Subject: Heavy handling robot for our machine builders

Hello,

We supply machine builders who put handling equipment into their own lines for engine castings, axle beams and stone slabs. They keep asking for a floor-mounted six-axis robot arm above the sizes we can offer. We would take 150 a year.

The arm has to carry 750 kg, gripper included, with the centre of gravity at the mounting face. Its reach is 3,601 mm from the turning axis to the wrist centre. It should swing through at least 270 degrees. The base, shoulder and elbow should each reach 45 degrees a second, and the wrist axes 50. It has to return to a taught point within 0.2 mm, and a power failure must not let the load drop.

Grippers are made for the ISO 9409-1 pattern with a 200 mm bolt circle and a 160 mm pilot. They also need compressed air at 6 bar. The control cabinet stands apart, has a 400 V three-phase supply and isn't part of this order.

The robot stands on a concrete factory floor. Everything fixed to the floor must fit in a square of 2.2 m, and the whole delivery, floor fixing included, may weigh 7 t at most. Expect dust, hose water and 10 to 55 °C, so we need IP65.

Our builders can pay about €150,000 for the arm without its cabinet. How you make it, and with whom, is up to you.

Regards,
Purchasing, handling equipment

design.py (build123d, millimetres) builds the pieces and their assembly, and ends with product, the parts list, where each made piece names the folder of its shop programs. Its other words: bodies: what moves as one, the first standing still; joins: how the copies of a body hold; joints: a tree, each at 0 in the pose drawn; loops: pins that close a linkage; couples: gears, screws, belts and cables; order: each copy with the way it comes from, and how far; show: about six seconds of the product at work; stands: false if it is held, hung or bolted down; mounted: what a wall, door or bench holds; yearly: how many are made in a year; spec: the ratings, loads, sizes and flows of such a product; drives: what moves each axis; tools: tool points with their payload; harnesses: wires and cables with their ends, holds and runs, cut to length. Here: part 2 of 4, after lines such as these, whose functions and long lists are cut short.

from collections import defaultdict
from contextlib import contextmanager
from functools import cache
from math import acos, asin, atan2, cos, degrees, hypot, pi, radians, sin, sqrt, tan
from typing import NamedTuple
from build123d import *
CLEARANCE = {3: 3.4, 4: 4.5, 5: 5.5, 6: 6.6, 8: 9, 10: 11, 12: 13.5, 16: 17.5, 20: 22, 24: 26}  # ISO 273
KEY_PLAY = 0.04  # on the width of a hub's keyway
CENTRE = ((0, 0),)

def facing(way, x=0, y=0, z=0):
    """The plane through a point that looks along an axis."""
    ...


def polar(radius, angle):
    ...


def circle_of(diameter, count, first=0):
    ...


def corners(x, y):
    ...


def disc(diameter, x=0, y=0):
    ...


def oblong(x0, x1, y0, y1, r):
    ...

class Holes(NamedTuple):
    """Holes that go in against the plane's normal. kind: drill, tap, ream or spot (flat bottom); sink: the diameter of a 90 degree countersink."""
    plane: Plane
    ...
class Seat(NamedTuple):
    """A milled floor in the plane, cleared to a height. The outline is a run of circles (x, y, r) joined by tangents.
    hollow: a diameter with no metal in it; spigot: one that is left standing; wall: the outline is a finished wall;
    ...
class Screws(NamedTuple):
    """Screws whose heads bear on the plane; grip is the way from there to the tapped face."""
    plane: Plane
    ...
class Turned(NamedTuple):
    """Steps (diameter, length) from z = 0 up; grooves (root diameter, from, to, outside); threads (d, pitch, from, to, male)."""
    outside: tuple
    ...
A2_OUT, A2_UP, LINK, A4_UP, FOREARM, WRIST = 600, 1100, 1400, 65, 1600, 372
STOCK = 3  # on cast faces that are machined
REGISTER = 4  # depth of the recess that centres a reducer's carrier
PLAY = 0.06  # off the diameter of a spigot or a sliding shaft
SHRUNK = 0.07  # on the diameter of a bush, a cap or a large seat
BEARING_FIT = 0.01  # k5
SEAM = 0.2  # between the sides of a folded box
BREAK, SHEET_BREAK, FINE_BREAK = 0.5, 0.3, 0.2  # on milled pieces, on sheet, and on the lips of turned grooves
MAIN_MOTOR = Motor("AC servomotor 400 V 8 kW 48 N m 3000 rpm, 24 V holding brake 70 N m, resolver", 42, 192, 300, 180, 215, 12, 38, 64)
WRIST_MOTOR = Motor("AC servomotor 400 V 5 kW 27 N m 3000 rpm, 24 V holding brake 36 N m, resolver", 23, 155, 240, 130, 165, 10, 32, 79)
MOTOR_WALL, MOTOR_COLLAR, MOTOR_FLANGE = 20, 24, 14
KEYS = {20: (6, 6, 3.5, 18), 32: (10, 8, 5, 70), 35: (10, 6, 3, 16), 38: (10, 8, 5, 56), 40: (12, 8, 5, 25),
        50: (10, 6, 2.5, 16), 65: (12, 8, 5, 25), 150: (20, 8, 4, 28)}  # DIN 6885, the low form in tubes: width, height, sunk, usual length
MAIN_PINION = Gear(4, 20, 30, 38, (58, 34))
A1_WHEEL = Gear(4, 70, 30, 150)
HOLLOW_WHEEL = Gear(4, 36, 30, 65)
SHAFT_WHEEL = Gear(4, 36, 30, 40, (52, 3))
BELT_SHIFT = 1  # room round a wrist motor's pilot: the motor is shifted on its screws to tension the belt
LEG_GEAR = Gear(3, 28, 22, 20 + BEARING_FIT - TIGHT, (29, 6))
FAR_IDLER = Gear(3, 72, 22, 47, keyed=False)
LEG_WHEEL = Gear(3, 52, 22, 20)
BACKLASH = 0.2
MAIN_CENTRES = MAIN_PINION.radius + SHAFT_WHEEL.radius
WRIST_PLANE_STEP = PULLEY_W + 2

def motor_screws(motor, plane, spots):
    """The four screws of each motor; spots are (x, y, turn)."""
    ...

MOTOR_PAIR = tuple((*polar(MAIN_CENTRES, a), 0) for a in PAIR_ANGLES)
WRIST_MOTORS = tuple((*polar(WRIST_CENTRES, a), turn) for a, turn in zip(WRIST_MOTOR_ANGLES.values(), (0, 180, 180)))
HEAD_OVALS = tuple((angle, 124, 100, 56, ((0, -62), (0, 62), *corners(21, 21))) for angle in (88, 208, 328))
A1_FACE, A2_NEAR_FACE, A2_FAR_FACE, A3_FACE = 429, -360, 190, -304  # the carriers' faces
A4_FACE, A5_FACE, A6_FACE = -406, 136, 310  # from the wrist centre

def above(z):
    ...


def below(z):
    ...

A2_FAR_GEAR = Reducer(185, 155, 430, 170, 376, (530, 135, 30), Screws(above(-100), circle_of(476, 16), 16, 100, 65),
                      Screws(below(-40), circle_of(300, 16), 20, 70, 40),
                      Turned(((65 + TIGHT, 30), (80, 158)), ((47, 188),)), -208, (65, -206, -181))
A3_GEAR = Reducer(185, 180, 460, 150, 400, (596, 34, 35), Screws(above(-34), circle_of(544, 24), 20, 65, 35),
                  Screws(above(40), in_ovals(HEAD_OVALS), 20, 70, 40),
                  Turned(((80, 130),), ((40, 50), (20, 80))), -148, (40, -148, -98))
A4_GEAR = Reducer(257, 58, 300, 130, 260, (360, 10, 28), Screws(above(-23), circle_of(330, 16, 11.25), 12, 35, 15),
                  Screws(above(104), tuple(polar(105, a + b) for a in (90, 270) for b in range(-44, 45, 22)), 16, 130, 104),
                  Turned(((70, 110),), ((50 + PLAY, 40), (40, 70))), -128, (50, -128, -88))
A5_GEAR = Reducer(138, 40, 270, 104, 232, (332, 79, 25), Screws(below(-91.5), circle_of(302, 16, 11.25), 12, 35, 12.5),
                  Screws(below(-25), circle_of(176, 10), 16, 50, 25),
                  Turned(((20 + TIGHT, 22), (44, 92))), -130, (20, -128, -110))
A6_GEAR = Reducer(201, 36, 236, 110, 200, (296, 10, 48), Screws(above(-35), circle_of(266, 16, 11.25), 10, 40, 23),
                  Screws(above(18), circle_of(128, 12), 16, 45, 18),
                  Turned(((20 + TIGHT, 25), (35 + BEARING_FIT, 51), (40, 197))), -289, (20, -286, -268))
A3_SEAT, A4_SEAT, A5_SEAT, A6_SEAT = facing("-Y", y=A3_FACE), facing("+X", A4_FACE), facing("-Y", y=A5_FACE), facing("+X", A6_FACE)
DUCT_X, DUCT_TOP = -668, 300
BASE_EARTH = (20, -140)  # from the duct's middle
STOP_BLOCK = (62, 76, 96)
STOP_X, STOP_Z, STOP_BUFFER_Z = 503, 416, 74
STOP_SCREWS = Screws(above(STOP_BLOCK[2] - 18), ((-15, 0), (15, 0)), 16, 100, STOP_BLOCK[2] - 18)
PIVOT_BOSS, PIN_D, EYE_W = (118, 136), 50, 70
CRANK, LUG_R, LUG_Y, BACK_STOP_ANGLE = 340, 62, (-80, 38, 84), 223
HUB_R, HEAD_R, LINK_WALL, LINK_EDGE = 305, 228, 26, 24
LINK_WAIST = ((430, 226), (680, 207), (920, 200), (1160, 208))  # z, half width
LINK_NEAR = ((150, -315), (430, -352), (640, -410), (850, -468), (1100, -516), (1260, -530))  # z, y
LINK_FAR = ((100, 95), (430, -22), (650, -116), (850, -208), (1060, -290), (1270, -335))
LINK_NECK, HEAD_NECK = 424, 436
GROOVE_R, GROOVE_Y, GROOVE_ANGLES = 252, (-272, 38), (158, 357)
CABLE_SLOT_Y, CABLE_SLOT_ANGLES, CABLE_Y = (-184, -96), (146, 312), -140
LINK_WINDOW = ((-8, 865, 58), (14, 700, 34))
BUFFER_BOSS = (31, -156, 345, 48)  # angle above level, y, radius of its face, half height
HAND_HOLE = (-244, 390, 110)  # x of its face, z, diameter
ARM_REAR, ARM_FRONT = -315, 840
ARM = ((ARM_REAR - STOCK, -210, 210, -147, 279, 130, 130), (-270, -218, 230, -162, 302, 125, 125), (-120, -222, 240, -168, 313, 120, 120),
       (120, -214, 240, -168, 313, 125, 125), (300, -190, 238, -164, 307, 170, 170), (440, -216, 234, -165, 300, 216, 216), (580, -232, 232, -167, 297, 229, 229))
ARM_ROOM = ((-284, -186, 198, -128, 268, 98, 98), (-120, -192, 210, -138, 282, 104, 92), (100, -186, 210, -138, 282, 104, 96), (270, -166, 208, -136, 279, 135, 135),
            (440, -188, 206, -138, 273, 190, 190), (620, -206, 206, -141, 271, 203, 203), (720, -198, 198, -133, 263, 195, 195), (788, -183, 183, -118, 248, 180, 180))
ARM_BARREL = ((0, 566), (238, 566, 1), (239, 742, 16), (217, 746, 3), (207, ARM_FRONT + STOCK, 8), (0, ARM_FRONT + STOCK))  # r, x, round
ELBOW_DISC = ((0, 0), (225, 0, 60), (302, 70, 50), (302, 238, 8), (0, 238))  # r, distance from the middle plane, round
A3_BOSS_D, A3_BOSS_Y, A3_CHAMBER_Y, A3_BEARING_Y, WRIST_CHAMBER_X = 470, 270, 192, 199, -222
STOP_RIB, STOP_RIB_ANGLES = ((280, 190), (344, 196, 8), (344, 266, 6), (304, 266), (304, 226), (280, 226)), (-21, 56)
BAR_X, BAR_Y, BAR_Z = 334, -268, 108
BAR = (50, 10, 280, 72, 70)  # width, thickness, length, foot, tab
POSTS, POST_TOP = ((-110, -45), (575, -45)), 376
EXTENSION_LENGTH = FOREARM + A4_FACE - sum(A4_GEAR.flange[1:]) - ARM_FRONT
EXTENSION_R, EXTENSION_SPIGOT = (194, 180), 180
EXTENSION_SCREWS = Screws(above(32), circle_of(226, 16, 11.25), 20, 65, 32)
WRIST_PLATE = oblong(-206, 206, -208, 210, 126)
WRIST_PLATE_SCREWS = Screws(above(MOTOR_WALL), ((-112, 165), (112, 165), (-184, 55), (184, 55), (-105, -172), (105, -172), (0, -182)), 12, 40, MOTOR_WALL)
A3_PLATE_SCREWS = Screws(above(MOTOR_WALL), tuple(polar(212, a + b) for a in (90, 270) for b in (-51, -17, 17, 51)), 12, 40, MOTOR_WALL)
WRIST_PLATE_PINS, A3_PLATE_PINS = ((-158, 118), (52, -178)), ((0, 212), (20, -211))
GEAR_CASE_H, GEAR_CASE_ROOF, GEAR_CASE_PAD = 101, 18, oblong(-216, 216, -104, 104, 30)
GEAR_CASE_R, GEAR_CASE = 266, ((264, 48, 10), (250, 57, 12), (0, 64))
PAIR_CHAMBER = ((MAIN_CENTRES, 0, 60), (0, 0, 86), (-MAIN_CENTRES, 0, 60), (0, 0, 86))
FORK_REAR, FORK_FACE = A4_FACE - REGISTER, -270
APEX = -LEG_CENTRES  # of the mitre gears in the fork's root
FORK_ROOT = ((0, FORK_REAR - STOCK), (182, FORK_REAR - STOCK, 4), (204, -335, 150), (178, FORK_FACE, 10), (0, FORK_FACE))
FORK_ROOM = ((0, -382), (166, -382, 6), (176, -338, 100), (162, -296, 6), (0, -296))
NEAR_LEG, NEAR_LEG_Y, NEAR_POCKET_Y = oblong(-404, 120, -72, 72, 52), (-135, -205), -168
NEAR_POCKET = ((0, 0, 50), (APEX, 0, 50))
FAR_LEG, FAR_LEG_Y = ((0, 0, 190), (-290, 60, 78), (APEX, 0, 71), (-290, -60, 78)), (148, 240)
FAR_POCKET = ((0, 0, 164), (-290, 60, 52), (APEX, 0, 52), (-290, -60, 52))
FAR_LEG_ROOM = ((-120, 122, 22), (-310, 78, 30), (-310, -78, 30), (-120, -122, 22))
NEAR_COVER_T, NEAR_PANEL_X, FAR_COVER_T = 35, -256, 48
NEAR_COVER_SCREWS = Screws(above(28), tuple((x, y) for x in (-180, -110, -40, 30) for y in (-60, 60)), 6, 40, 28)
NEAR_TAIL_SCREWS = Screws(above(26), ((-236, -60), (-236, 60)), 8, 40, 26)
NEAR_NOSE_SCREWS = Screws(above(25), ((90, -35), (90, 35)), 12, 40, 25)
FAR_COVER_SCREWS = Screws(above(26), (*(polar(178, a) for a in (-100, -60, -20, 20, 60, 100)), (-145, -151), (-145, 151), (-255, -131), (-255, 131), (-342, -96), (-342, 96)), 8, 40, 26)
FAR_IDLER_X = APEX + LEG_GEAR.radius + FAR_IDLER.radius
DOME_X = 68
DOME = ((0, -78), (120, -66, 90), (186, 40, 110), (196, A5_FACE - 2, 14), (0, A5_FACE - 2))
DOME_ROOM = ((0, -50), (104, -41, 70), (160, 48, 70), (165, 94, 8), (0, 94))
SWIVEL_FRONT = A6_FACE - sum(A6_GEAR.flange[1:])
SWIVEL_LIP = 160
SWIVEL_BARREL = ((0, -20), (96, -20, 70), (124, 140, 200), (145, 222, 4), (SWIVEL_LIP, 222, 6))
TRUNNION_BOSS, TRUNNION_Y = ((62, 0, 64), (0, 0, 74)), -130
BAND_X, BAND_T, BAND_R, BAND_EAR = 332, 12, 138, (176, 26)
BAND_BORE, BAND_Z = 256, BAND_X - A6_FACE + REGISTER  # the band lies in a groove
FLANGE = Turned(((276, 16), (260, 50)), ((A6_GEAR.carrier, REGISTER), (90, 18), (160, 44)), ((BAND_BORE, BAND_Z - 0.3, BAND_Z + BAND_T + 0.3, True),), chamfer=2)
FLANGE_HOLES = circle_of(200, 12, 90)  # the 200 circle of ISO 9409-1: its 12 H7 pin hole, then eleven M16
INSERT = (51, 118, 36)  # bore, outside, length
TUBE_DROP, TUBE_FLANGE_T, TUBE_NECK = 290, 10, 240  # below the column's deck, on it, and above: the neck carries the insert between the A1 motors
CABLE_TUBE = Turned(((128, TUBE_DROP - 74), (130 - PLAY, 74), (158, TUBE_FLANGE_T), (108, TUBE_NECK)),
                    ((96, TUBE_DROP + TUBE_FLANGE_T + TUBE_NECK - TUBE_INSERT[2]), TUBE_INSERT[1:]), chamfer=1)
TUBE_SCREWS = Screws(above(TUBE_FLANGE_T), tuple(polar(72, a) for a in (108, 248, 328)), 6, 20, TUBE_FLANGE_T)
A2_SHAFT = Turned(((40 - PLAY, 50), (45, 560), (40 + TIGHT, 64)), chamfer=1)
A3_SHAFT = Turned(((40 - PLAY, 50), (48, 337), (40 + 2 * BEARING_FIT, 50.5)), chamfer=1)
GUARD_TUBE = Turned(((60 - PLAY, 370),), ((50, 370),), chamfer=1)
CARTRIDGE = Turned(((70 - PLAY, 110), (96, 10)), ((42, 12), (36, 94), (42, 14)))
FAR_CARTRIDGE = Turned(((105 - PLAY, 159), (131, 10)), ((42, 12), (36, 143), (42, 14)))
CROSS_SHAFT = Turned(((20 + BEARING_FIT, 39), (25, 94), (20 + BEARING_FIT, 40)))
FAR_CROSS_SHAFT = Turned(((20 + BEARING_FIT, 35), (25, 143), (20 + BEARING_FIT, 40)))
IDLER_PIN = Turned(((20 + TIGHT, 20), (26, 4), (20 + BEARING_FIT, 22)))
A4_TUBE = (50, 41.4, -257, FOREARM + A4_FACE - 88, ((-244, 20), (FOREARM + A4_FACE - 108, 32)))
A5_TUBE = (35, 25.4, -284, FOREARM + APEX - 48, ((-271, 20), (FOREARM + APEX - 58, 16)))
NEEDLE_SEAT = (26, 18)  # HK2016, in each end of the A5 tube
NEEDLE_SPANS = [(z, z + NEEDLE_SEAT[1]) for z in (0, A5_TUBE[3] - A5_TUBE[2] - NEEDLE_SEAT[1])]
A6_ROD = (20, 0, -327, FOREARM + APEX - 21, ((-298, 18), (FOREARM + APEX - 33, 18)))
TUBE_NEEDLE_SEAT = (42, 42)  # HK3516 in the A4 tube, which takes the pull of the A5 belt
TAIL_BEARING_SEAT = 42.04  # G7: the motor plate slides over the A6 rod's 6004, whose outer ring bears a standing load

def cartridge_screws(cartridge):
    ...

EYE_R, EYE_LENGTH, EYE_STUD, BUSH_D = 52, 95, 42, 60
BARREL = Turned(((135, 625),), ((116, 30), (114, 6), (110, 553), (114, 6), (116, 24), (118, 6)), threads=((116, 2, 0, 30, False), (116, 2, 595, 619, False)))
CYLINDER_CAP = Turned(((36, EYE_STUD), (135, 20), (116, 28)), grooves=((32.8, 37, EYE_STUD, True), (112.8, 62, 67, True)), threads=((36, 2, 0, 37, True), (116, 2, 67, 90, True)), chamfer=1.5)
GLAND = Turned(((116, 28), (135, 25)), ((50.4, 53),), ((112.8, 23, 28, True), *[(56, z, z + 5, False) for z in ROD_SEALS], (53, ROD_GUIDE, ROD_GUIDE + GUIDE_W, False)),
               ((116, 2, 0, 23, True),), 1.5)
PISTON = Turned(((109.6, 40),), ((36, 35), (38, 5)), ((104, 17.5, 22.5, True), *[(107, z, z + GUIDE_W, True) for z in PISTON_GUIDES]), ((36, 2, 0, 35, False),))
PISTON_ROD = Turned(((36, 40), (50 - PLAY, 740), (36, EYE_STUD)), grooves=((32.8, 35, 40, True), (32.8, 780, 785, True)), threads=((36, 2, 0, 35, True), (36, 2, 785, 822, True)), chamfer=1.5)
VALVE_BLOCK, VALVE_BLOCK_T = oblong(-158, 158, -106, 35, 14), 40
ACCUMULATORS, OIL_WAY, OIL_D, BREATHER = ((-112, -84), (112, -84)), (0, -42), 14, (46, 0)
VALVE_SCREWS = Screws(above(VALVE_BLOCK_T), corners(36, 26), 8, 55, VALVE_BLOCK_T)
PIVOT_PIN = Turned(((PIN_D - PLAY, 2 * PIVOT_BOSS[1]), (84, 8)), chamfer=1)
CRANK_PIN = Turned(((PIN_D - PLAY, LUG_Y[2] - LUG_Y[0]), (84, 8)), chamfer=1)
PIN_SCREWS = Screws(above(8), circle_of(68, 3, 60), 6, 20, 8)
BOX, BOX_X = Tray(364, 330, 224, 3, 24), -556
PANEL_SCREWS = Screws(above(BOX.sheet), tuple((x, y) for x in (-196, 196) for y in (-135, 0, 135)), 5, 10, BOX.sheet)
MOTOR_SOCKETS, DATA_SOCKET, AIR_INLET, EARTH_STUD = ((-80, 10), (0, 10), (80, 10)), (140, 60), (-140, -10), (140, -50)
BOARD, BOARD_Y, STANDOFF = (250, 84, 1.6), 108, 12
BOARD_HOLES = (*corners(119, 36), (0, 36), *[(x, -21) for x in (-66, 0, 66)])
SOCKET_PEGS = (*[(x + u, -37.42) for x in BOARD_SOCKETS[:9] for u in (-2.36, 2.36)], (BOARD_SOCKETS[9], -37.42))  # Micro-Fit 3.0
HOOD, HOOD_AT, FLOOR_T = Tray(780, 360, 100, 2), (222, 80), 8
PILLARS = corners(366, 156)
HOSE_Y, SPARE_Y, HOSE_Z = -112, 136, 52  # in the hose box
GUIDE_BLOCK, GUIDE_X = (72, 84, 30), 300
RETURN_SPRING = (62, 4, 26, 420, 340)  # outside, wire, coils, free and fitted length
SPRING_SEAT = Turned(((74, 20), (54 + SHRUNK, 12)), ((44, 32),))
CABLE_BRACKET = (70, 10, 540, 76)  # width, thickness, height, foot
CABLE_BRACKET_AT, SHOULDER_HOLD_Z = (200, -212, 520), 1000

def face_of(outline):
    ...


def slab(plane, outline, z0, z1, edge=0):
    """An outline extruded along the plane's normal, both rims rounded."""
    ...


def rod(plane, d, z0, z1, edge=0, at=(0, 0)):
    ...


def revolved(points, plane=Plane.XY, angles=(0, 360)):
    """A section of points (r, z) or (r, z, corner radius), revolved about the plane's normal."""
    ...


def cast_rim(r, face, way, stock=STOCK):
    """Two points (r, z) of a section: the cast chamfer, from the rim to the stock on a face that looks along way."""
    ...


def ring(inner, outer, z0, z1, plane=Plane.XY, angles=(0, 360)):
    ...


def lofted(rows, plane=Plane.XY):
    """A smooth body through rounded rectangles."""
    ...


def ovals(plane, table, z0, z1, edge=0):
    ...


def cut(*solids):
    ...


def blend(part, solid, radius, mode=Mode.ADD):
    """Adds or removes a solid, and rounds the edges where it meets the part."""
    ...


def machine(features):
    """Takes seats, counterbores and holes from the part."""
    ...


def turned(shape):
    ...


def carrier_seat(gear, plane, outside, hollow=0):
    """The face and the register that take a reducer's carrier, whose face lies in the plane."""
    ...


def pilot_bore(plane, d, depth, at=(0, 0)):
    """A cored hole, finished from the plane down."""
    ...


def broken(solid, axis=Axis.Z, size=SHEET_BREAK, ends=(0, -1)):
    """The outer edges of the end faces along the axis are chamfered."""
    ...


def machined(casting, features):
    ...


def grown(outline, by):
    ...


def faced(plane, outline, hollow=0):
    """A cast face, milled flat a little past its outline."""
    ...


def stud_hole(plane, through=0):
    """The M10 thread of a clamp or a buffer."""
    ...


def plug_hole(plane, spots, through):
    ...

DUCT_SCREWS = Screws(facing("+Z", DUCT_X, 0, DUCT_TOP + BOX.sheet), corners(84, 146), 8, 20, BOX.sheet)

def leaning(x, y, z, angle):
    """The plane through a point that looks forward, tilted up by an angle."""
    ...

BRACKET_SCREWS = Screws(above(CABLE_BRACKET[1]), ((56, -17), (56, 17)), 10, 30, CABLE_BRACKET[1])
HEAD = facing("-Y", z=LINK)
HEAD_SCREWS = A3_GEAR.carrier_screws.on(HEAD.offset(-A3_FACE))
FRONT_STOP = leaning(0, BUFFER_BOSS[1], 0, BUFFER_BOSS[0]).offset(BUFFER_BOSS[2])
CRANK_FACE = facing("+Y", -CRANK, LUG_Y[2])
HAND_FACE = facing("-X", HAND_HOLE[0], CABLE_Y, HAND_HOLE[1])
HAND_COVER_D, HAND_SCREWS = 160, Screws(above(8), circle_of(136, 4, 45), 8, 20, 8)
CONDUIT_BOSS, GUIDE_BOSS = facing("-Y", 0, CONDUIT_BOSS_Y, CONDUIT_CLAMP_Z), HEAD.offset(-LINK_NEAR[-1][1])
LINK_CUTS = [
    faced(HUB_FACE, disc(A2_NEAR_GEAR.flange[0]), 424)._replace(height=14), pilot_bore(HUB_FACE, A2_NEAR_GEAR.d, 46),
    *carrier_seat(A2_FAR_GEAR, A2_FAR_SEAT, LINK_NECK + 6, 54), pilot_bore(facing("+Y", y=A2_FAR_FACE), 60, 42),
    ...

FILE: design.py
def link_body(wall=0):
    """The link arm's outline from the side, cut to its crank as seen from the front; with a wall, the room inside it."""
    hub, head, lean = HUB_R - wall, HEAD_R - wall, 18
    with BuildPart() as part:
        with BuildSketch(Plane.XZ):
            with BuildLine():
                start, end = polar(hub, lean), (polar(head, -6)[0], LINK + polar(head, -6)[1])
                flank = Spline(start, *[(half - wall, z) for z, half in LINK_WAIST], end, tangents=(polar(1, 90 + lean), polar(1, 84)))
                mirror(flank, Plane.YZ)
                ThreePointArc(start, (0, -hub), (-start[0], start[1]))
                ThreePointArc(end, (0, LINK + head), (-end[0], end[1]))
            make_face()
        extrude(amount=600, both=True)
        with BuildSketch(Plane.YZ):
            with BuildLine():
                near, far = ([(y + way * wall, z) for z, y in rows] for rows, way in ((LINK_NEAR, 1), (LINK_FAR, -1)))
                for points in (near, far):
                    Spline(*points, tangents=((0, 1), (0, 1)))
                for k, z in ((0, -400), (-1, LINK + 400)):
                    Polyline(near[k], (near[k][0], z), (far[k][0], z), far[k])
            make_face()
        extrude(amount=400, both=True, mode=Mode.INTERSECT)
        fillet(part.edges(Select.NEW), LINK_EDGE - wall / 2)
    return part.solid()


def cast_link_arm():
    near, far = facing("-Y"), facing("+Y")
    lug = ((-CRANK, 0, LUG_R), (-200, 0, 120))
    with BuildPart() as part:
        add(link_body())
        blend(part, rod(far, LINK_NECK, 0, A2_FAR_FACE + REGISTER + STOCK), 10)
        add(rod(HEAD, HEAD_NECK, -A3_FACE - REGISTER - STOCK, 400))
        blend(part, slab(FRONT_STOP, oblong(-56, 56, -BUFFER_BOSS[3], BUFFER_BOSS[3], 30), -70, 0, 8), 6)
        add(revolved(((0, -40), (HAND_COVER_D / 2, -40), *cast_rim(HAND_COVER_D / 2, 0, 1), (0, STOCK)), HAND_FACE))
        add(rod(CONDUIT_BOSS, 46, -26, 0, 3))
        add(slab(far, oblong(-30, 30, -1092, -1030, 8), -310, -242, 5))  # elbow stop
        cut(ring(2 * GROOVE_R, 800, -GROOVE_Y[1], -GROOVE_Y[0], near, GROOVE_ANGLES))
        add(slab(far, lug, LUG_Y[0], -LUG_Y[1], 5))
        add(slab(far, lug, LUG_Y[1] - 1, LUG_Y[2] - 6, 5))
        add(rod(CRANK_FACE, CRANK_PIN.outside[1][0] + 6, -20, STOCK))
        cut(rod(CRANK_FACE, PIN_D - 2 * STOCK, -200, 20), rod(near, 94, 200, 340, at=(-CRANK, 0)))
        # The hollow
        cut(link_body(LINK_WALL).split(above(135)).cut(rod(near, 530, 268, 340)))
        cut(revolved(((0, -150), (110, -150), (122, -140), (174, -140, 6), (174, -66, 10), (220, -66, 10), (220, 268), (212, 268), (212, 340), (0, 340)), near))
        hub_room = revolved(((200, -60), (268, -60, 15), (268, 264, 15), (200, 264)), near, (GROOVE_ANGLES[1] - 354, GROOVE_ANGLES[0] - 6))
        cut(*(hub_room - rod(Plane.XY, 800, 140, 400)).solids())
        cut(slab(FRONT_STOP, oblong(-34, 34, -28, 28, 16), -100, -40, 8))
        cut(rod(far, 60 - 2 * STOCK, 100, 220), rod(HEAD, 384, -HEAD_SCREWS.plane.origin.Y + STOCK, 400, 8), rod(HEAD, 136, 280, 360))
        cut(ring(400, 560, -CABLE_SLOT_Y[1], -CABLE_SLOT_Y[0], near, CABLE_SLOT_ANGLES), rod(HAND_FACE, HAND_HOLE[2], -70, 10))
        # Windows
        cut(*ovals(HEAD, HEAD_OVALS, 470, 600))
        cut(slab(near, LINK_WINDOW, 370, 600))
    return part.part


def make_link_arm():
    return machined(cast_link_arm(), LINK_CUTS)


# ---------------------------------------------------------------- arm housing and extension

ARM_LINE = facing("+X", z=A4_UP)
ARM_NOSE, ARM_TAIL = ARM_LINE.offset(ARM_FRONT), facing("-X", ARM_REAR, 0, A4_UP)
DISC_FACE, A3_BOSS = A3_SEAT.offset(-sum(A3_GEAR.flange[1:])), facing("+Y", y=A3_BOSS_Y)
BAR_SEAT, BAR_PAD = facing("-Y", BAR_X, BAR_Y, BAR_Z), oblong(-12, 76, -28, 28, 10)
BAR_SCREWS = Screws(above(BAR[1]), ((52, -12), (52, 12)), 8, 20, BAR[1])
RIB_ENDS = [leaning(polar(324, a)[0], -246, polar(324, a)[1], a + turn) for a, turn in zip(STOP_RIB_ANGLES, (-90, 90))]
POST_SCREWS = Screws(above(POST_TOP + FLOOR_T), POSTS, 16, 35, FLOOR_T)
ARM_CLAMPS = [facing("+Y", x, 244, z) for x, z in ((380, 150), (-270, -50), (310, -30))]
ARM_CUTS = [
    Seat(DISC_FACE, disc(604), STOCK + 1, 454), pilot_bore(DISC_FACE, A3_GEAR.d, 30), faced(BAR_SEAT, BAR_PAD),
    faced(A3_BOSS, disc(A3_BOSS_D), 110), pilot_bore(facing("+Y", y=A3_BEARING_Y), 80, 18),
    faced(ARM_TAIL, grown(WRIST_PLATE, 8)), pilot_bore(facing("-X", WRIST_CHAMBER_X, 0, A4_UP), 80, 16),
    faced(ARM_NOSE, disc(416), EXTENSION_SPIGOT - 2 * STOCK), pilot_bore(ARM_NOSE, EXTENSION_SPIGOT, 12),
    *[faced(facing("+Z", x, y, POST_TOP), oblong(-26, 26, -22, 22, 9)) for x, y in POSTS],
    A3_GEAR.case_screws.on(A3_SEAT).tapped(), A3_PLATE_SCREWS.on(A3_BOSS).tapped(), WRIST_PLATE_SCREWS.on(ARM_TAIL).tapped(),
    EXTENSION_SCREWS.on(ARM_NOSE).tapped(), POST_SCREWS.tapped(), BAR_SCREWS.on(BAR_SEAT).tapped(),
    Holes(A3_BOSS, A3_PLATE_PINS, 10, 16, "ream"), Holes(ARM_TAIL, WRIST_PLATE_PINS, 10, 16, "ream"), *map(stud_hole, RIB_ENDS + ARM_CLAMPS),
]
EXTENSION_NOSE = above(EXTENSION_LENGTH)
HOSE_BOSS = Plane((186, 0, EXTENSION_LENGTH - 50), x_dir=(0, 1, 0), z_dir=(1, 0, 0))
EXTENSION_CUTS = [
    Seat(below(-8), disc(EXTENSION_SPIGOT + 14), STOCK + 1, 130), Seat(below(0), disc(396), 9, spigot=EXTENSION_SPIGOT - 2 * PLAY),
    faced(EXTENSION_NOSE, disc(370), 294), pilot_bore(EXTENSION_NOSE, A4_GEAR.d, 52),
    EXTENSION_SCREWS.sunk(STOCK), Holes(below(0), EXTENSION_SCREWS.spots, CLEARANCE[20], EXTENSION_SCREWS.grip, through=True),
    A4_GEAR.case_screws.on(EXTENSION_NOSE.offset(sum(A4_GEAR.flange[1:]))).tapped(), stud_hole(HOSE_BOSS, 30),
]


def cast_arm_housing():
    near, far = facing("-Y"), facing("+Y")
    with BuildPart() as part:
        add(lofted(ARM, facing("+X")))
        blend(part, revolved(ELBOW_DISC, near), 8)
        add(revolved(ARM_BARREL, ARM_LINE))
        add(revolved(((0, 100), (190, 100), (A3_BOSS_D / 2, 180, 30), *cast_rim(A3_BOSS_D / 2, A3_BOSS_Y, 1), (0, A3_BOSS_Y + STOCK)), far))
        add(revolved(STOP_RIB, near, STOP_RIB_ANGLES))
        add(slab(BAR_SEAT, BAR_PAD, -30, STOCK))
        for x, y in POSTS:
            add(lofted(((280, x - 38, x + 38, y - 30, y + 30, 8, 8), (POST_TOP + STOCK, x - 25, x + 25, y - 21, y + 21, 6, 6))))
        for boss in ARM_CLAMPS:
            add(rod(boss, 44, -60, 0, 4))
        # The hollow and the three gear chambers
        belts = tuple((x, y, 63) for x, y, _ in WRIST_MOTORS)
        walls = (slab(far, grown(PAIR_CHAMBER, 24), A3_CHAMBER_Y - 26, 300, 12), slab(ARM_TAIL, grown(belts, 20), ARM_REAR - WRIST_CHAMBER_X - 28, 20, 12),
                 revolved(((0, 123), (272, 123, 24), (272, 168, 4), (296, 178), (296, 300), (0, 300)), near))
        for room in (lofted(ARM_ROOM, facing("+X")), revolved(((0, 30), (208, 30, 40), (270, 86, 20), (270, 120, 8), (0, 120)), near),
                     revolved(((0, 128), (172, 128, 15), (206, 188, 15), (206, 234, 8), (0, 234)), far)):
            cut(*room.cut(*walls).solids())
        cut(revolved(((0, 100), (50, 100), (50, 148), (248, 148, 8), (248, 208, 4), (227, 208), (227, 260), (0, 260)), near))
        cut(slab(far, PAIR_CHAMBER, A3_CHAMBER_Y, 300, 4))
        add(rod(far, 110, 180, A3_BEARING_Y))
        cut(slab(ARM_TAIL, belts, ARM_REAR - WRIST_CHAMBER_X, 20, 4))
        cut(rod(far, 80 - 2 * STOCK, 150, 220), rod(ARM_LINE, 80 - 2 * STOCK, -240, -170), rod(ARM_LINE, EXTENSION_SPIGOT - 2 * STOCK, 760, 860))
    return part.part


def make_arm_housing():
    return machined(cast_arm_housing(), ARM_CUTS)


def cast_arm_extension():
    top, spigot = EXTENSION_LENGTH + STOCK, EXTENSION_SPIGOT / 2 + STOCK
    with BuildPart() as part:
        add(revolved(((0, -11), (spigot - 1, -11), (spigot, -STOCK), (EXTENSION_R[0], -STOCK), (EXTENSION_R[1], top), (0, top))))
        add(lofted(((-STOCK, 150, 191, -26, 26, 8, 8), (top, 150, 185, -18, 18, 8, 8))))  # rib for the hose coupling
        cut(revolved(((0, -20), (68, -20), (70, 35, 5), (171, 35, 12), (160, top - 54, 6), (147, top - 50), (147, top), (0, top))))
    return part.part


def make_arm_extension():
    return machined(cast_arm_extension(), EXTENSION_CUTS)


# ---------------------------------------------------------------- wrist fork, swivel housing and their covers

NEAR_FACE, FAR_FACE, NEAR_FLOOR = facing("-Y", y=NEAR_LEG_Y[1]), facing("+Y", y=FAR_LEG_Y[1]), facing("-Y", y=NEAR_POCKET_Y)
ROOT_SCREWS = A4_GEAR.carrier_screws.on(A4_SEAT)
A5_FLANGE_SEAT = FAR_FACE.offset(-A5_GEAR.flange[2])


def cartridge_seat(face, x, cartridge):
    (body, _), (flange, thick) = cartridge.outside
    mouth = face.shift_origin(face.from_local_coords((x, 0)))
    return [Seat(mouth.offset(-thick), disc(flange + 1), thick + 1, round(body) - 2 * STOCK), pilot_bore(mouth.offset(-thick), round(body), 30),
            cartridge_screws(cartridge).on(mouth.offset(-cartridge.length)).tapped()]


FORK_CUTS = [
    *carrier_seat(A4_GEAR, A4_SEAT, 374, 110), faced(NEAR_FACE, NEAR_LEG), Seat(NEAR_FLOOR, NEAR_POCKET, STOCK + 1),
    faced(FAR_FACE, FAR_LEG), Seat(A5_FLANGE_SEAT, disc(A5_GEAR.flange[0] + 2), STOCK + 1, 264), pilot_bore(A5_FLANGE_SEAT, A5_GEAR.d, 30),
    *cartridge_seat(NEAR_FLOOR, 0, CARTRIDGE), *cartridge_seat(NEAR_FLOOR, APEX, CARTRIDGE), *cartridge_seat(FAR_FACE, APEX, FAR_CARTRIDGE),
    ROOT_SCREWS.sunk(FORK_FACE - ROOT_SCREWS.plane.origin.X), Holes(facing("-X", A4_FACE), ROOT_SCREWS.spots, CLEARANCE[16], FORK_FACE - A4_FACE, through=True),
    Holes(FAR_FACE, ((FAR_IDLER_X, 0),), 20, 21, "ream"),
    A5_GEAR.case_screws.on(A5_SEAT).tapped(), FAR_COVER_SCREWS.on(FAR_FACE).tapped(),
    *[screws.on(NEAR_FACE).tapped() for screws in (NEAR_COVER_SCREWS, NEAR_TAIL_SCREWS, NEAR_NOSE_SCREWS)],
]
SWIVEL_FACE, TRUNNION_FACE = facing("+X", SWIVEL_FRONT), facing("-Y", y=TRUNNION_Y)
A6_BEARING_X = 97
FILLER = Plane((92, -22, 112), x_dir=(1, 0, 0), z_dir=(0, *polar(1, 135)))
FILLER_SEAT = Holes(FILLER.offset(30), CENTRE, 28, 30, "spot")
SWIVEL_CUTS = [
    *carrier_seat(A5_GEAR, A5_SEAT, 268, 120),
    faced(TRUNNION_FACE, TRUNNION_BOSS), pilot_bore(TRUNNION_FACE, 110, 20),
    faced(SWIVEL_FACE, disc(2 * SWIVEL_LIP), 230), pilot_bore(SWIVEL_FACE, A6_GEAR.d, 30), pilot_bore(facing("+X", A6_BEARING_X), 72, 17),
    A5_GEAR.carrier_screws.on(A5_SEAT).tapped(), A6_GEAR.case_screws.on(A6_SEAT).tapped(),
    FILLER_SEAT, plug_hole(FILLER, CENTRE, 18),
]
NEAR_COVER_CUTS = [faced(below(0), NEAR_LEG), *[hole for screws in (NEAR_COVER_SCREWS, NEAR_TAIL_SCREWS, NEAR_NOSE_SCREWS)
                                                for hole in (screws.sunk(NEAR_COVER_T - screws.grip), screws.clear())]]
FAR_COVER_CUTS = [faced(below(0), FAR_LEG), FAR_COVER_SCREWS.sunk(FAR_COVER_T - FAR_COVER_SCREWS.grip), FAR_COVER_SCREWS.clear(),
                  plug_hole(above(FAR_COVER_T), ((-186, -80), (-186, 80)), 16)]
GEAR_CASE_TOP = above(GEAR_CASE_H)
GEAR_CASE_PLUGS, GEAR_CASE_SCREWS = ((0, -76), (0, 76)), motor_screws(MAIN_MOTOR, GEAR_CASE_TOP, MOTOR_PAIR)
GEAR_CASE_CUTS = [
    faced(below(0), disc(2 * GEAR_CASE_R), 420), Seat(below(6), disc(A2_FAR_GEAR.d), 6, 424, wall=True), faced(GEAR_CASE_TOP, GEAR_CASE_PAD),
    *[pilot_bore(GEAR_CASE_TOP, MAIN_MOTOR.pilot, 10, spot[:2]) for spot in MOTOR_PAIR],
    Holes(below(0), A2_FAR_GEAR.case_screws.spots, 16, 39, "tap"), plug_hole(GEAR_CASE_TOP, GEAR_CASE_PLUGS, GEAR_CASE_ROOF),
    *[GEAR_CASE_SCREWS._replace(spots=((x, y),)).tapped(GEAR_CASE_ROOF * (abs(x) < MAIN_CENTRES)) for x, y in GEAR_CASE_SCREWS.spots],
]


def cast_wrist_fork():
    near, far = facing("-Y"), facing("+Y")
    with BuildPart() as part:
        add(revolved(FORK_ROOT, facing("+X").rotated((90, 0, 0))))
        blend(part, slab(near, NEAR_LEG, -NEAR_LEG_Y[0], -NEAR_LEG_Y[1] + STOCK, 4), 4)
        blend(part, slab(far, FAR_LEG, FAR_LEG_Y[0], FAR_LEG_Y[1] + STOCK, 4), 4)
        # Gear chamber, pocket and cored bores
        cut(rod(facing("+X"), 116, -430, APEX + 52, 10))
        ribs = [ring(176, 244, -400, -280, facing("+X"), (a - 54, a + 54)) for a in (90, 270)]
        cut(revolved(FORK_ROOM, facing("+X")).cut(rod(near, 1000, 128, 200), *ribs))
        cut(rod(near, 36, 165, 230, 6, (76, 0)))
        cut(slab(near, grown(NEAR_POCKET, 1), -NEAR_POCKET_Y + STOCK, 230))
        for x in (0, APEX):
            cut(revolved(((0, 20), (38, 20), (38, 130), (32, 130), (32, 200), (0, 200)), facing("-Y", x)))
        cut(revolved(((0, 20), (55, 20), (55, 202), (49.5, 202), (49.5, 260), (0, 260)), facing("+Y", APEX)))
        cut(revolved(((0, 140), (138, 140), (138, 187), (132, 187), (132, 218), (168, 218), (168, 260), (0, 260)), far))
        for way in (1, -1):
            cut(slab(far, ((-244, way * 72, 34), (-186, way * 92, 24)), 190, 270))
        cut(slab(far, FAR_LEG_ROOM, 172, 204, 8).cut(rod(far, 340, 140, 240)))
    return part.part


def make_wrist_fork():
    return broken(broken(machined(cast_wrist_fork(), FORK_CUTS), Axis.Y, BREAK), Axis.X, BREAK, [0])


def cast_swivel_housing():
    ahead = facing("+X")
    with BuildPart() as part:
        add(revolved(DOME, facing("+Y", DOME_X).rotated((0, 180, 0))))
        split(bisect_by=ahead.offset(SWIVEL_FRONT - 4), keep=Keep.BOTTOM)
        add(revolved((*SWIVEL_BARREL, *cast_rim(SWIVEL_LIP, SWIVEL_FRONT, 1), (0, SWIVEL_FRONT + STOCK)), ahead))
        add(revolved(((0, 60), (100, 60), (131, 110, 20), *cast_rim(131, A5_FACE + REGISTER, 1), (0, A5_FACE + REGISTER + STOCK)), facing("+Y")))
        add(slab(facing("-Y"), TRUNNION_BOSS, -40, -TRUNNION_Y + STOCK, 8))
        # Rooms for the mitre gears and the A6 reducer
        walls = revolved(((0, 72), (100, 72, 20), (128, 190), (200, 190), (200, 300), (0, 300)), ahead), rod(FILLER, 46, -17, 24)
        cut(revolved(DOME_ROOM, facing("+Y", DOME_X)).cut(*walls))
        cut(rod(facing("+Y"), 126, 80, 170), slab(FILLER, ((0, 0, 11), (-34, 0, 11)), -36, -18))
        cut(revolved(((0, 0), (44, 0), (44, 104), (52, 104), (52, 150), (0, 150)), facing("-Y")))
        cut(revolved(((0, 0), (33, 0), (33, A6_BEARING_X), (88, A6_BEARING_X, 10), (104, 194), (121, 194), (121, 224), (115, 224), (115, 270), (0, 270)), ahead))
    return part.part


def make_swivel_housing():
    return machined(cast_swivel_housing(), SWIVEL_CUTS)


def drafted(outline, z0, z1, edge, draft=2):
    """An outline raised with a foundry's draft, its upper rim rounded."""
    with BuildPart() as part:
        extrude(above(z0) * face_of(outline), z1 - z0, dir=(0, 0, 1), taper=draft)
        fillet(part.faces().sort_by(Axis.Z)[-1].edges(), edge)
    return part.solid()


def cast_near_cover():
    with BuildPart() as part:
        add(drafted(NEAR_LEG, -STOCK, NEAR_COVER_T, 4))
        # The tail slopes down to the fork's root
        with BuildSketch(Plane.XZ):
            Polygon((-410, 3), (NEAR_PANEL_X, NEAR_COVER_T - 5), (NEAR_PANEL_X + 2, NEAR_COVER_T + 2), (-410, NEAR_COVER_T + 2), align=None)
        extrude(amount=100, both=True, mode=Mode.SUBTRACT)
        cut(drafted(((0, 0, 46), (NEAR_PANEL_X + 30, 0, 46)), -STOCK, 18, 6))
    return part.part


def make_near_cover():
    return broken(machined(cast_near_cover(), NEAR_COVER_CUTS), size=BREAK, ends=[0])


def cast_far_cover():
    with BuildPart() as part:
        add(drafted(FAR_LEG, -STOCK, FAR_COVER_T, 20))
        cut(drafted(FAR_POCKET, -STOCK, FAR_COVER_T - 16, 4))
    return part.part


def make_far_cover():
    return broken(machined(cast_far_cover(), FAR_COVER_CUTS), size=BREAK, ends=[0])


def cast_gear_case():
    with BuildPart() as part:
        add(revolved(((0, -STOCK), *cast_rim(GEAR_CASE_R, 0, -1)[::-1], *GEAR_CASE)))
        blend(part, drafted(grown(GEAR_CASE_PAD, 2), 30, GEAR_CASE_H + STOCK, 8), 5)
        # The gears' room
        cut(drafted(disc(A2_FAR_GEAR.d - 2 * STOCK), -STOCK, 36, 8))
        cut(drafted(grown(GEAR_CASE_PAD, -18), -STOCK, 66, 6))
        cut(drafted(grown(PAIR_CHAMBER, 10), -STOCK, GEAR_CASE_H - GEAR_CASE_ROOF, 2))
        for x, y, _ in MOTOR_PAIR:
            cut(revolved(((0, 78), (86, 78, 3), (87, GEAR_CASE_H + 4), (0, GEAR_CASE_H + 4)), facing("+Z", x, y)))
    return part.part


def make_gear_case():
    return machined(cast_gear_case(), GEAR_CASE_CUTS)

# ---------------------------------------------------------------- motor plates, flange and stops

A3_PLATE_CUTS = [*[Seat(Plane.XY, disc(MAIN_MOTOR.pilot, x, y), MOTOR_WALL, MAIN_MOTOR.pilot - 4, wall=True) for x, y, _ in MOTOR_PAIR],
                 motor_screws(MAIN_MOTOR, above(MOTOR_WALL), MOTOR_PAIR).tapped(MOTOR_WALL), A3_PLATE_SCREWS.clear(),
                 Holes(below(0), tuple((x, -y) for x, y in A3_PLATE_PINS), 10, 11.3, "ream"), plug_hole(above(MOTOR_WALL), GEAR_CASE_PLUGS, MOTOR_WALL)]
WRIST_PLATE_CUTS = [*[Seat(Plane.XY, disc(WRIST_MOTOR.pilot + 2 * BELT_SHIFT, x, y), MOTOR_WALL, WRIST_MOTOR.pilot - 2, wall=True) for x, y, _ in WRIST_MOTORS],
                    Seat(below(12), disc(TAIL_BEARING_SEAT), 12, wall=True), Seat(below(14), disc(32), 2),
                    motor_screws(WRIST_MOTOR, above(MOTOR_WALL), WRIST_MOTORS).tapped(MOTOR_WALL), WRIST_PLATE_SCREWS.clear(),
                    Holes(below(0), tuple((x, -y) for x, y in WRIST_PLATE_PINS), 10, 11.3, "ream")]
FLANGE_CUTS = [A6_GEAR.carrier_screws.on(above(REGISTER)).clear(), Holes(above(FLANGE.length), FLANGE_HOLES[1:], 16, 30, "tap", sink=17),
               Holes(above(FLANGE.length), FLANGE_HOLES[:1], 12, 16, "ream", sink=13)]
STOP_SIDES = [facing(way, z=STOP_BUFFER_Z).offset(STOP_BLOCK[1] / 2) for way in ("+Y", "-Y")]
STOP_CUTS = [STOP_SCREWS.sunk(18), STOP_SCREWS.clear(), *map(stud_hole, STOP_SIDES)]
BAND_SCREW = Screws(facing("+X", BAND_EAR[1], BAND_EAR[0] - 18, BAND_T / 2), CENTRE, 6, 40, BAND_EAR[1] + 1)
BAND_CUTS = [BAND_SCREW._replace(grip=BAND_EAR[1] - 1).clear(), BAND_SCREW.on(Plane.XY.rotated((0, 0, 180))).tapped(BAND_EAR[1] - 1)]


def make_elbow_motor_plate():
    return machined(broken(rod(Plane.XY, A3_BOSS_D, 0, MOTOR_WALL), size=BREAK), A3_PLATE_CUTS)


def make_wrist_motor_plate():
    return machined(broken(slab(Plane.XY, WRIST_PLATE, 0, MOTOR_WALL), size=BREAK), WRIST_PLATE_CUTS)


def make_tool_flange():
    with BuildPart() as part:
        add(turned(FLANGE))
        lips = part.edges().filter_by(GeomType.CIRCLE).filter_by_position(Axis.Z, BAND_Z - 1, BAND_Z + BAND_T + 1).group_by(Edge.radius)[-1]
        chamfer(lips, FINE_BREAK)
        machine(FLANGE_CUTS)
    return part.part


FLANGE_CAP = Turned(((160 - 2 * PLAY, 6),))
FLANGE_CAP_CUTS = [Holes(above(6), CENTRE, 6, 6, "tap", True)]  # to pull it out by
HAND_COVER = Turned(((HAND_COVER_D, 8), (40, 12)), chamfer=1)
LINK_EARTH = (0, 36)
HAND_COVER_CUTS = [Holes(below(0), HAND_SCREWS.spots, CLEARANCE[8], 8, through=True), stud_hole(below(0), 20), Holes(below(0), (LINK_EARTH,), 6, 8, "tap", True)]


def make_flange_cap():
    return machined(turned(FLANGE_CAP), FLANGE_CAP_CUTS)


def make_hand_hole_cover():
    return machined(turned(HAND_COVER), HAND_COVER_CUTS)


def band_half():
    """Half of the hose holder's band; the ears stand 2 apart, so the screws draw it tight."""
    with BuildSketch() as sketch:
        Circle(BAND_R)
        Rectangle(2 * BAND_EAR[1], 2 * BAND_EAR[0])
        Circle(BAND_BORE / 2, mode=Mode.SUBTRACT)
        split(bisect_by=Plane.YZ.offset(1))
    return sketch.face()


def make_flange_clamp():
    with BuildPart() as part:
        extrude(band_half(), BAND_T, dir=(0, 0, 1))
        chamfer(part.faces().filter_by(Plane.XY).edges(), SHEET_BREAK)
        machine(BAND_CUTS)
    return part.part


def make_stop_block():
    with BuildPart() as part:
        Box(*STOP_BLOCK, align=(Align.CENTER, Align.CENTER, Align.MIN))
        machine(STOP_CUTS)
    return part.part


# ---------------------------------------------------------------- gears and shafts


def toothed(module, teeth, backlash=BACKLASH):
    """The outline of a 20 degree involute gear with a tooth on +x."""
    pitch = module * teeth / 2
    base, root, tip = pitch * cos(radians(20)), pitch - 1.25 * module, pitch + module

    def half(r):
        roll = acos(min(base / r, 1))
        return degrees((pi * module / 2 - backlash) / (2 * pitch) + tan(radians(20)) - radians(20) - tan(roll) + roll)

    foot = root + 0.45 * module
    radii = max(base, foot), (max(base, foot) + tip) / 2, tip
    rounding = [(root + up * module, half(foot) + degrees(out * module / root)) for up, out in ((0.45, 0), (0.13, 0.13), (0, 0.38))]
    with BuildSketch() as sketch:
        edges = []
        for middle in (360 * k / teeth for k in range(teeth)):
            for side in (-1, 1):
                flank = [polar(r, middle + side * half(r)) for r in radii]
                edges.append(Edge.make_three_point_arc(*flank))
                edges.append(Edge.make_three_point_arc(*[polar(r, middle + side * angle) for r, angle in rounding]))
                if base > foot:
                    edges.append(Edge.make_line(polar(foot, middle + side * half(foot)), flank[0]))
            for r, centre, width in ((tip, middle, half(tip)), (root, middle + 180 / teeth, 180 / teeth - rounding[-1][1])):
                edges.append(Edge.make_three_point_arc(*[polar(r, centre + k * width) for k in (-1, 0, 1)]))
        add(Face(Wire(edges)))
    return sketch.face()


def keyway(bore, play=KEY_PLAY):
    """Width of a hub's keyway, and its depth from the axis."""
    width, height, sunk, _ = KEYS[round(bore)]
    return width + play, bore / 2 + height - sunk + 0.3


def keyway_slot(bore, z0, z1, play=KEY_PLAY):
    width, depth = keyway(bore, play)
    return Solid.make_box(depth, width, z1 - z0, Plane((0, -width / 2, z0)))


def keyseat(d, middle, length=0):
    """The seat of a key in a shaft along z, toward +x."""
    width, _, sunk, usual = KEYS[d]
    return Seat(facing("+X", d / 2 - sunk, 0, middle), tuple((0, way * ((length or usual) - width) / 2, width / 2) for way in (1, -1)), sunk + 1, wall=True)


@cache
def make_key(d, length=0):
    return slab(Plane.XY, keyseat(d, 0, length).outline, 0, KEYS[d][1])


def spur(gear):
    with BuildPart() as part:
        extrude(toothed(gear.module, gear.teeth), gear.blank.length, dir=(0, 0, 1))
        add(turned(gear.blank._replace(outside=((gear.blank.outside[0][0] + 0.02, gear.width), *gear.blank.outside[1:]))), mode=Mode.INTERSECT, clean=False)
        if gear.keyed:
            add(keyway_slot(gear.bore, 0, gear.blank.length), mode=Mode.SUBTRACT, clean=False)
    return part.part


def make_main_pinion():
    return spur(MAIN_PINION)


def make_a1_wheel():
    return spur(A1_WHEEL)


def make_hollow_wheel():
    return spur(HOLLOW_WHEEL)


def make_shaft_wheel():
    return spur(SHAFT_WHEEL)


def make_leg_gear():
    return spur(LEG_GEAR)


def make_far_idler():
    return spur(FAR_IDLER)


def make_leg_wheel():
    return spur(LEG_WHEEL)


SPACER = Turned(((46, WRIST_PLANE_STEP),), ((32, WRIST_PLANE_STEP),))
SPACER_KEY_PLAY = 2  # its slot only clears the key
CABLE_TUBE_CUTS = [TUBE_SCREWS.on(above(TUBE_DROP)).clear()._replace(d=7)]  # ISO 273 coarse: the spigot centres the tube
A2_SHAFT_CUTS, A3_SHAFT_CUTS = ([keyseat(40, 25, 40), keyseat(40, shaft.length - 17)] for shaft in (A2_SHAFT, A3_SHAFT))
A3_SHAFT_END = Holes(above(A3_SHAFT.length), CENTRE, 12, 28, "tap")  # DIN 332
CROSS_SHAFT_CUTS, FAR_CROSS_SHAFT_CUTS = ([keyseat(20, 11), keyseat(20, shaft.length - 13)] for shaft in (CROSS_SHAFT, FAR_CROSS_SHAFT))
CARTRIDGE_CUTS, FAR_CARTRIDGE_CUTS = ([cartridge_screws(c).sunk(5.5), cartridge_screws(c).clear()] for c in (CARTRIDGE, FAR_CARTRIDGE))
A4_TUBE_CUTS, A5_TUBE_CUTS, A6_ROD_CUTS = ([keyseat(d, x - rear, length) for x, length in keys] for d, _, rear, _, keys in (A4_TUBE, A5_TUBE, A6_ROD))


def make_spacer():
    with BuildPart() as part:
        add(turned(SPACER))
        cut(keyway_slot(WRIST_MOTOR.shaft, 0, SPACER.length, SPACER_KEY_PLAY))
    return part.part


def make_guard_tube():
    return turned(GUARD_TUBE)


def make_idler_pin():
    return turned(IDLER_PIN)


def make_cable_tube():
    return machined(turned(CABLE_TUBE), CABLE_TUBE_CUTS)


def make_a2_shaft():
    return machined(turned(A2_SHAFT), A2_SHAFT_CUTS)


def make_a3_shaft():
    return machined(turned(A3_SHAFT), [*A3_SHAFT_CUTS, A3_SHAFT_END])


def make_cross_shaft():
    return machined(turned(CROSS_SHAFT), CROSS_SHAFT_CUTS)


def make_far_cross_shaft():
    return machined(turned(FAR_CROSS_SHAFT), FAR_CROSS_SHAFT_CUTS)


def make_cartridge():
    return machined(turned(CARTRIDGE), CARTRIDGE_CUTS)


def make_far_cartridge():
    return machined(turned(FAR_CARTRIDGE), FAR_CARTRIDGE_CUTS)


def wrist_shaft(d, bore, rear, front, _):
    return ring(bore, d + BEARING_FIT, 0, front - rear)


def make_a4_tube():
    with BuildPart() as part:
        add(wrist_shaft(*A4_TUBE))
        cut(rod(Plane.XY, TUBE_NEEDLE_SEAT[0], 0, TUBE_NEEDLE_SEAT[1]))
        machine(A4_TUBE_CUTS)
    return part.part


def make_a5_tube():
    with BuildPart() as part:
        add(wrist_shaft(*A5_TUBE))
        cut(*[rod(Plane.XY, NEEDLE_SEAT[0], *span) for span in NEEDLE_SPANS])
        machine(A5_TUBE_CUTS)
    return part.part


def make_a6_rod():
    return machined(wrist_shaft(*A6_ROD), A6_ROD_CUTS)


# ---------------------------------------------------------------- counterbalance

EYE = ((0, 0, EYE_R), (EYE_LENGTH - 6, -26, 6), (EYE_LENGTH - 6, 26, 6))
EYE_CUTS = [Seat(Plane.XY, disc(BUSH_D), EYE_W, wall=True), Holes(facing("+X", EYE_LENGTH, 0, EYE_W / 2), CENTRE, 36, EYE_STUD + 4, "tap", fine=2)]
CYLINDER_CAP_CUTS = [Holes(below(EYE_STUD), (BREATHER,), 10, 12, "tap", fine=1), Holes(below(EYE_STUD), (BREATHER,), 6, CYLINDER_CAP.length - EYE_STUD, through=True)]
GLAND_CUTS = [VALVE_SCREWS.on(above(GLAND.length)).tapped(), Holes(above(GLAND.length), (OIL_WAY,), OIL_D, GLAND.length, through=True)]
VALVE_ENDS = [facing(way, 0, ACCUMULATORS[0][1], VALVE_BLOCK_T / 2 + 5).offset(out) for way, out in (("+X", 158), ("-X", 158), ("-Y", 22))]
VALVE_CUTS = [Seat(Plane.XY, disc(54), VALVE_BLOCK_T, wall=True), VALVE_SCREWS.clear(),
              Holes(below(0), tuple((x, -y) for x, y in ACCUMULATORS), 33, 23, "tap", fine=2),  # ISO 9974 ports
              Holes(below(0), ((0, -OIL_WAY[1]),), OIL_D, 28), Holes(below(0), ((0, -OIL_WAY[1]),), 21, 1.5, "spot")]
VALVE_WAYS = [hole for end, size in zip(VALVE_ENDS, ((OIL_D, 160), (OIL_D, 160), (OIL_D - 1, 62)))
              for hole in (Holes(end, CENTRE, 16, 14, "tap", fine=1.5), Holes(end, CENTRE, *size))]
PIVOT_PIN_CUTS, CRANK_PIN_CUTS = ([PIN_SCREWS.on(above(pin.length - 8)).clear()] for pin in (PIVOT_PIN, CRANK_PIN))


def make_barrel():
    return turned(BARREL)


def make_cylinder_cap():
    return machined(turned(CYLINDER_CAP), CYLINDER_CAP_CUTS)


def make_piston():
    return turned(PISTON)


def make_piston_rod():
    return turned(PISTON_ROD)


def make_gland():
    return machined(turned(GLAND), GLAND_CUTS)


def make_pivot_pin():
    return machined(turned(PIVOT_PIN), PIVOT_PIN_CUTS)


def make_crank_pin():
    return machined(turned(CRANK_PIN), CRANK_PIN_CUTS)


def make_rod_eye():
    return machined(slab(Plane.XY, EYE, 0, EYE_W), EYE_CUTS)


def make_valve_block():
    return machined(broken(slab(Plane.XY, VALVE_BLOCK, 0, VALVE_BLOCK_T), size=BREAK), VALVE_CUTS + VALVE_WAYS)


# ---------------------------------------------------------------- sheet metal; every bend's inner radius is one thickness, or two in strips


def holes_at(spots, d):
    return [disc(d, *spot) for spot in spots]


def flat(outline, thickness, openings):
    with BuildPart() as part:
        with BuildSketch():
            add(face_of(outline))
            add([face_of(opening) for opening in openings], mode=Mode.SUBTRACT)
        extrude(amount=thickness)
    return part.part


def folded(path, thickness, width, inner, plane=Plane.XZ):
    """A strip bent at right angles along the middle line path, which lies in the plane."""
    with BuildPart() as part:
        with BuildSketch(plane):
            with BuildLine():
                FilletPolyline(*path, radius=inner + thickness / 2)
            trace(line_width=thickness)
        extrude(amount=width / 2, both=True)
    return part.solid()


def tray(size, openings):
    """Without a lip, the long sides cover the short ones' edges; the corners are relieved."""
    length, width, height, t, lip = size
    x, y, top = (length - t) / 2, (width - t) / 2, height - t / 2 * bool(lip)
    across = [(-x, top), (-x, t / 2), (x, t / 2), (x, top)]
    with BuildPart() as part:
        add(folded([(-length / 2 - lip, top), *across, (length / 2 + lip, top)] if lip else across, t, width - 4 * t, t))
        add(folded(((-y, height), (-y, t / 2), (y, t / 2), (y, height)), t, length - 4 * t, t, Plane.YZ))
        with Locations((0, -y, height), (0, y, height)):
            Box(length - 2 * (t + SEAM) if lip else length, t, height - 3 * t, align=(Align.CENTER, Align.CENTER, Align.MAX))
        with Locations((-x, 0, 3 * t), (x, 0, 3 * t)):
            Box(t, width - 2 * (t + SEAM), height - (6 if lip else 3) * t, align=(Align.CENTER, Align.CENTER, Align.MIN))
        # The outer edges of the rim and of open corners are broken, and the rims of large openings
        edges = part.edges().filter_by(lambda edge: edge.length > 3 * t and edge.center().Z > 3 * t)
        sides, ends = edges.group_by(Axis.Y), edges.filter_by(Axis.Y).group_by(Axis.X)
        seams = edges.filter_by(Axis.Z).group_by(lambda edge: round(abs(edge.center().X), 1))[-1] if lip else []
        chamfer([*sides[0], *sides[-1], *ends[0], *ends[-1], *seams], SHEET_BREAK)
        cut(*[slab(plane, outline, -2 * t, t) for plane, outline in openings])
        chamfer([edge for edge in part.edges(Select.NEW) if edge.length > 30 * t], SHEET_BREAK)
    return part.part


BOX_FLOOR, HOOD_FRONT = facing("-Y", 0, -BOX.width / 2, BOX_X - DUCT_X), facing("+X", HOOD.length / 2, 0, HOOD.height - HOSE_Z)
BOX_OPENINGS = [*[(BOX_FLOOR, outline) for outline in (disc(INSERT[1]), disc(18, -BASE_EARTH[1], -BASE_EARTH[0]), *holes_at([s[::-1] for s in DUCT_SCREWS.spots], 9))],
                *[(above(BOX.sheet), disc(4.2, x, BOARD_Y + y)) for x, y in BOARD_HOLES]]
HOOD_OPENINGS = [*[(HOOD_FRONT, disc(54, -y)) for y in (HOSE_Y, SPARE_Y)], *[(above(HOOD.sheet), hole) for hole in holes_at(PILLARS, 9)]]
SOCKET_HOLES = corners(16, 51.5)  # bulkhead housing, size 16 B
PANEL = oblong(-BOX.length / 2 - BOX.lip, BOX.length / 2 + BOX.lip, -BOX.width / 2, BOX.width / 2, 4)
PANEL_OPENINGS = [*[oblong(x - 18, x + 18, y - 43, y + 43, 3) for x, y in MOTOR_SOCKETS], *holes_at(PANEL_SCREWS.spots, 6),
                  *holes_at((DATA_SOCKET, AIR_INLET), 20.4), disc(6.4, *EARTH_STUD)]
SOCKET_SCREWS = Screws(above(BOX.sheet + 4), tuple((x + u, y + v) for x, y in MOTOR_SOCKETS for u, v in SOCKET_HOLES), 4, 10, 4)
CLINCH = {4: (5.4, 7.9), 5: (6.4, 8.7)}  # self-clinching nuts: hole, body
PANEL_CUTS = [Holes(above(BOX.sheet), SOCKET_SCREWS.spots, CLINCH[4][0], BOX.sheet, through=True)]
BOX_CUTS = [Holes(above(BOX.height), PANEL_SCREWS.spots, CLINCH[5][0], BOX.sheet, through=True)]
GUIDE_SCREWS = Screws(below(0), ((GUIDE_X + 15, -HOSE_Y - 24), (GUIDE_X + 15, -HOSE_Y + 24)), 6, 16, FLOOR_T)
FLOOR = oblong(3 - HOOD.length / 2, HOOD.length / 2 - 3, 3 - HOOD.width / 2, HOOD.width / 2 - 3, 4)
FLOOR_OPENINGS = [*holes_at([(x - HOOD_AT[0], y - HOOD_AT[1]) for x, y in POSTS], 17.5), *holes_at([(x, -y) for x, y in GUIDE_SCREWS.spots], 6.6)]
AIR_ELBOW = (300, SPARE_Y)
FLOOR_CUTS = [Holes(above(FLOOR_T), PILLARS, 8, FLOOR_T, "tap", True), Holes(above(FLOOR_T), (AIR_ELBOW,), 20, FLOOR_T, "tap", True, 1)]
GUIDE_CUTS = [Seat(Plane.XY, disc(52), GUIDE_BLOCK[2], wall=True), Seat(below(10), disc(RETURN_SPRING[0] - SHRUNK), 10, 52, wall=True),
              Holes(facing("-Y", 0, FLOOR_T - HOSE_Z, 15), ((-24, 0), (24, 0)), 6, 12, "tap")]
# Strips: the middle line in x and z, and the holes on each leg
BAR_PATH = ((BAR[3], BAR[1] / 2), (0, BAR[1] / 2), (0, BAR[2]), (-BAR[4], BAR[2]))
BAR_TAB = facing("+Z", -50, 0, BAR[2] + BAR[1] / 2)
BRACKET_PATH = ((CABLE_BRACKET[3], CABLE_BRACKET[1] / 2), (0, CABLE_BRACKET[1] / 2), (0, CABLE_BRACKET[2]))
BRACKET_TOP = facing("-X", -CABLE_BRACKET[1] / 2, 0, SHOULDER_HOLD_Z - CABLE_BRACKET_AT[2])
BAR_CUTS, BRACKET_CUTS = [BAR_SCREWS.clear(), stud_hole(BAR_TAB, BAR[1])], [BRACKET_SCREWS.clear(), stud_hole(BRACKET_TOP, CABLE_BRACKET[1])]


def make_connection_box():
    """Its seams and corner reliefs are welded shut; the beads are left off."""
    return machined(tray(BOX, BOX_OPENINGS), BOX_CUTS)


def make_connector_panel():
    return machined(broken(flat(PANEL, BOX.sheet, PANEL_OPENINGS)), PANEL_CUTS)


def make_hose_box_hood():
    return tray(HOOD, HOOD_OPENINGS)


def make_hose_box_floor():
    return machined(broken(flat(FLOOR, FLOOR_T, FLOOR_OPENINGS)), FLOOR_CUTS)


def make_conduit_bar():
    return machined(folded(BAR_PATH, BAR[1], BAR[0], 2 * BAR[1]), BAR_CUTS)


def make_cable_bracket():
    width, t = CABLE_BRACKET[:2]
    return machined(broken(folded(BRACKET_PATH, t, width, 2 * t), Axis.Y), BRACKET_CUTS)


def make_hose_guide():
    with BuildPart() as part:
        with Locations((0, FLOOR_T - HOSE_Z)):
            Box(*GUIDE_BLOCK, align=(Align.CENTER, Align.MIN, Align.MIN))
        machine(GUIDE_CUTS)
    return part.part


def make_return_spring():
    outside, wire, _, _, fitted = RETURN_SPRING
    return turned(Turned(((outside, fitted),), ((outside - 2 * wire, fitted),), chamfer=0))


def make_spring_seat():
    return turned(SPRING_SEAT)


def make_resolver_board():
    return flat(oblong(-BOARD[0] / 2, BOARD[0] / 2, -BOARD[1] / 2, BOARD[1] / 2, 2), BOARD[2], holes_at(BOARD_HOLES, 3.2) + holes_at(SOCKET_PEGS, 3))


# ---------------------------------------------------------------- bought: motors


def motor_zones(motor):
    """Room's diameter, rotor's diameter, and from and to of the stator, the brake and the resolver."""
    length = motor.length
    return round(0.81 * motor.square), round(0.6 * motor.square), (-0.76 * length, -30), (-0.89 * length, -0.78 * length), (12 - length, -0.9 * length)


@cache
def make_motor_housing(motor):
    room, _, _, _, resolver = motor_zones(motor)
    side = 0.88 * motor.square
    with BuildPart() as part:
        with BuildSketch():
            RectangleRounded(motor.square, motor.square, 22)
        extrude(amount=-MOTOR_FLANGE)
        for depth, less in ((0.64 * motor.length, 0), (motor.length, 4)):
            with BuildSketch() as sketch:
                Rectangle(side - less, side - less)
                chamfer(sketch.vertices(), 0.25 * side)
            extrude(amount=-depth)
        chamfer(part.faces().sort_by(Axis.Z)[0].edges(), 8)
        add(turned(Turned(((motor.pilot - PLAY, 5),))).moved(Pos(0, 0, -1)))
        cut(rod(Plane.XY, room, resolver[1], -22), rod(Plane.XY, 70, resolver[0], resolver[1]), rod(Plane.XY, motor.shaft + 7, -30, 10))
        machine([motor_screws(motor, below(0), ((0, 0, 0),)).clear()])
    return part.part


@cache
def make_motor_stator(motor):
    room, rotor, stator, _, _ = motor_zones(motor)
    slot = round((room - rotor) / 4)
    return machined(ring(rotor + 2, room, *stator), [Holes(above(stator[1]), circle_of(rotor + slot + 6, 24), slot, stator[1] - stator[0], through=True)])
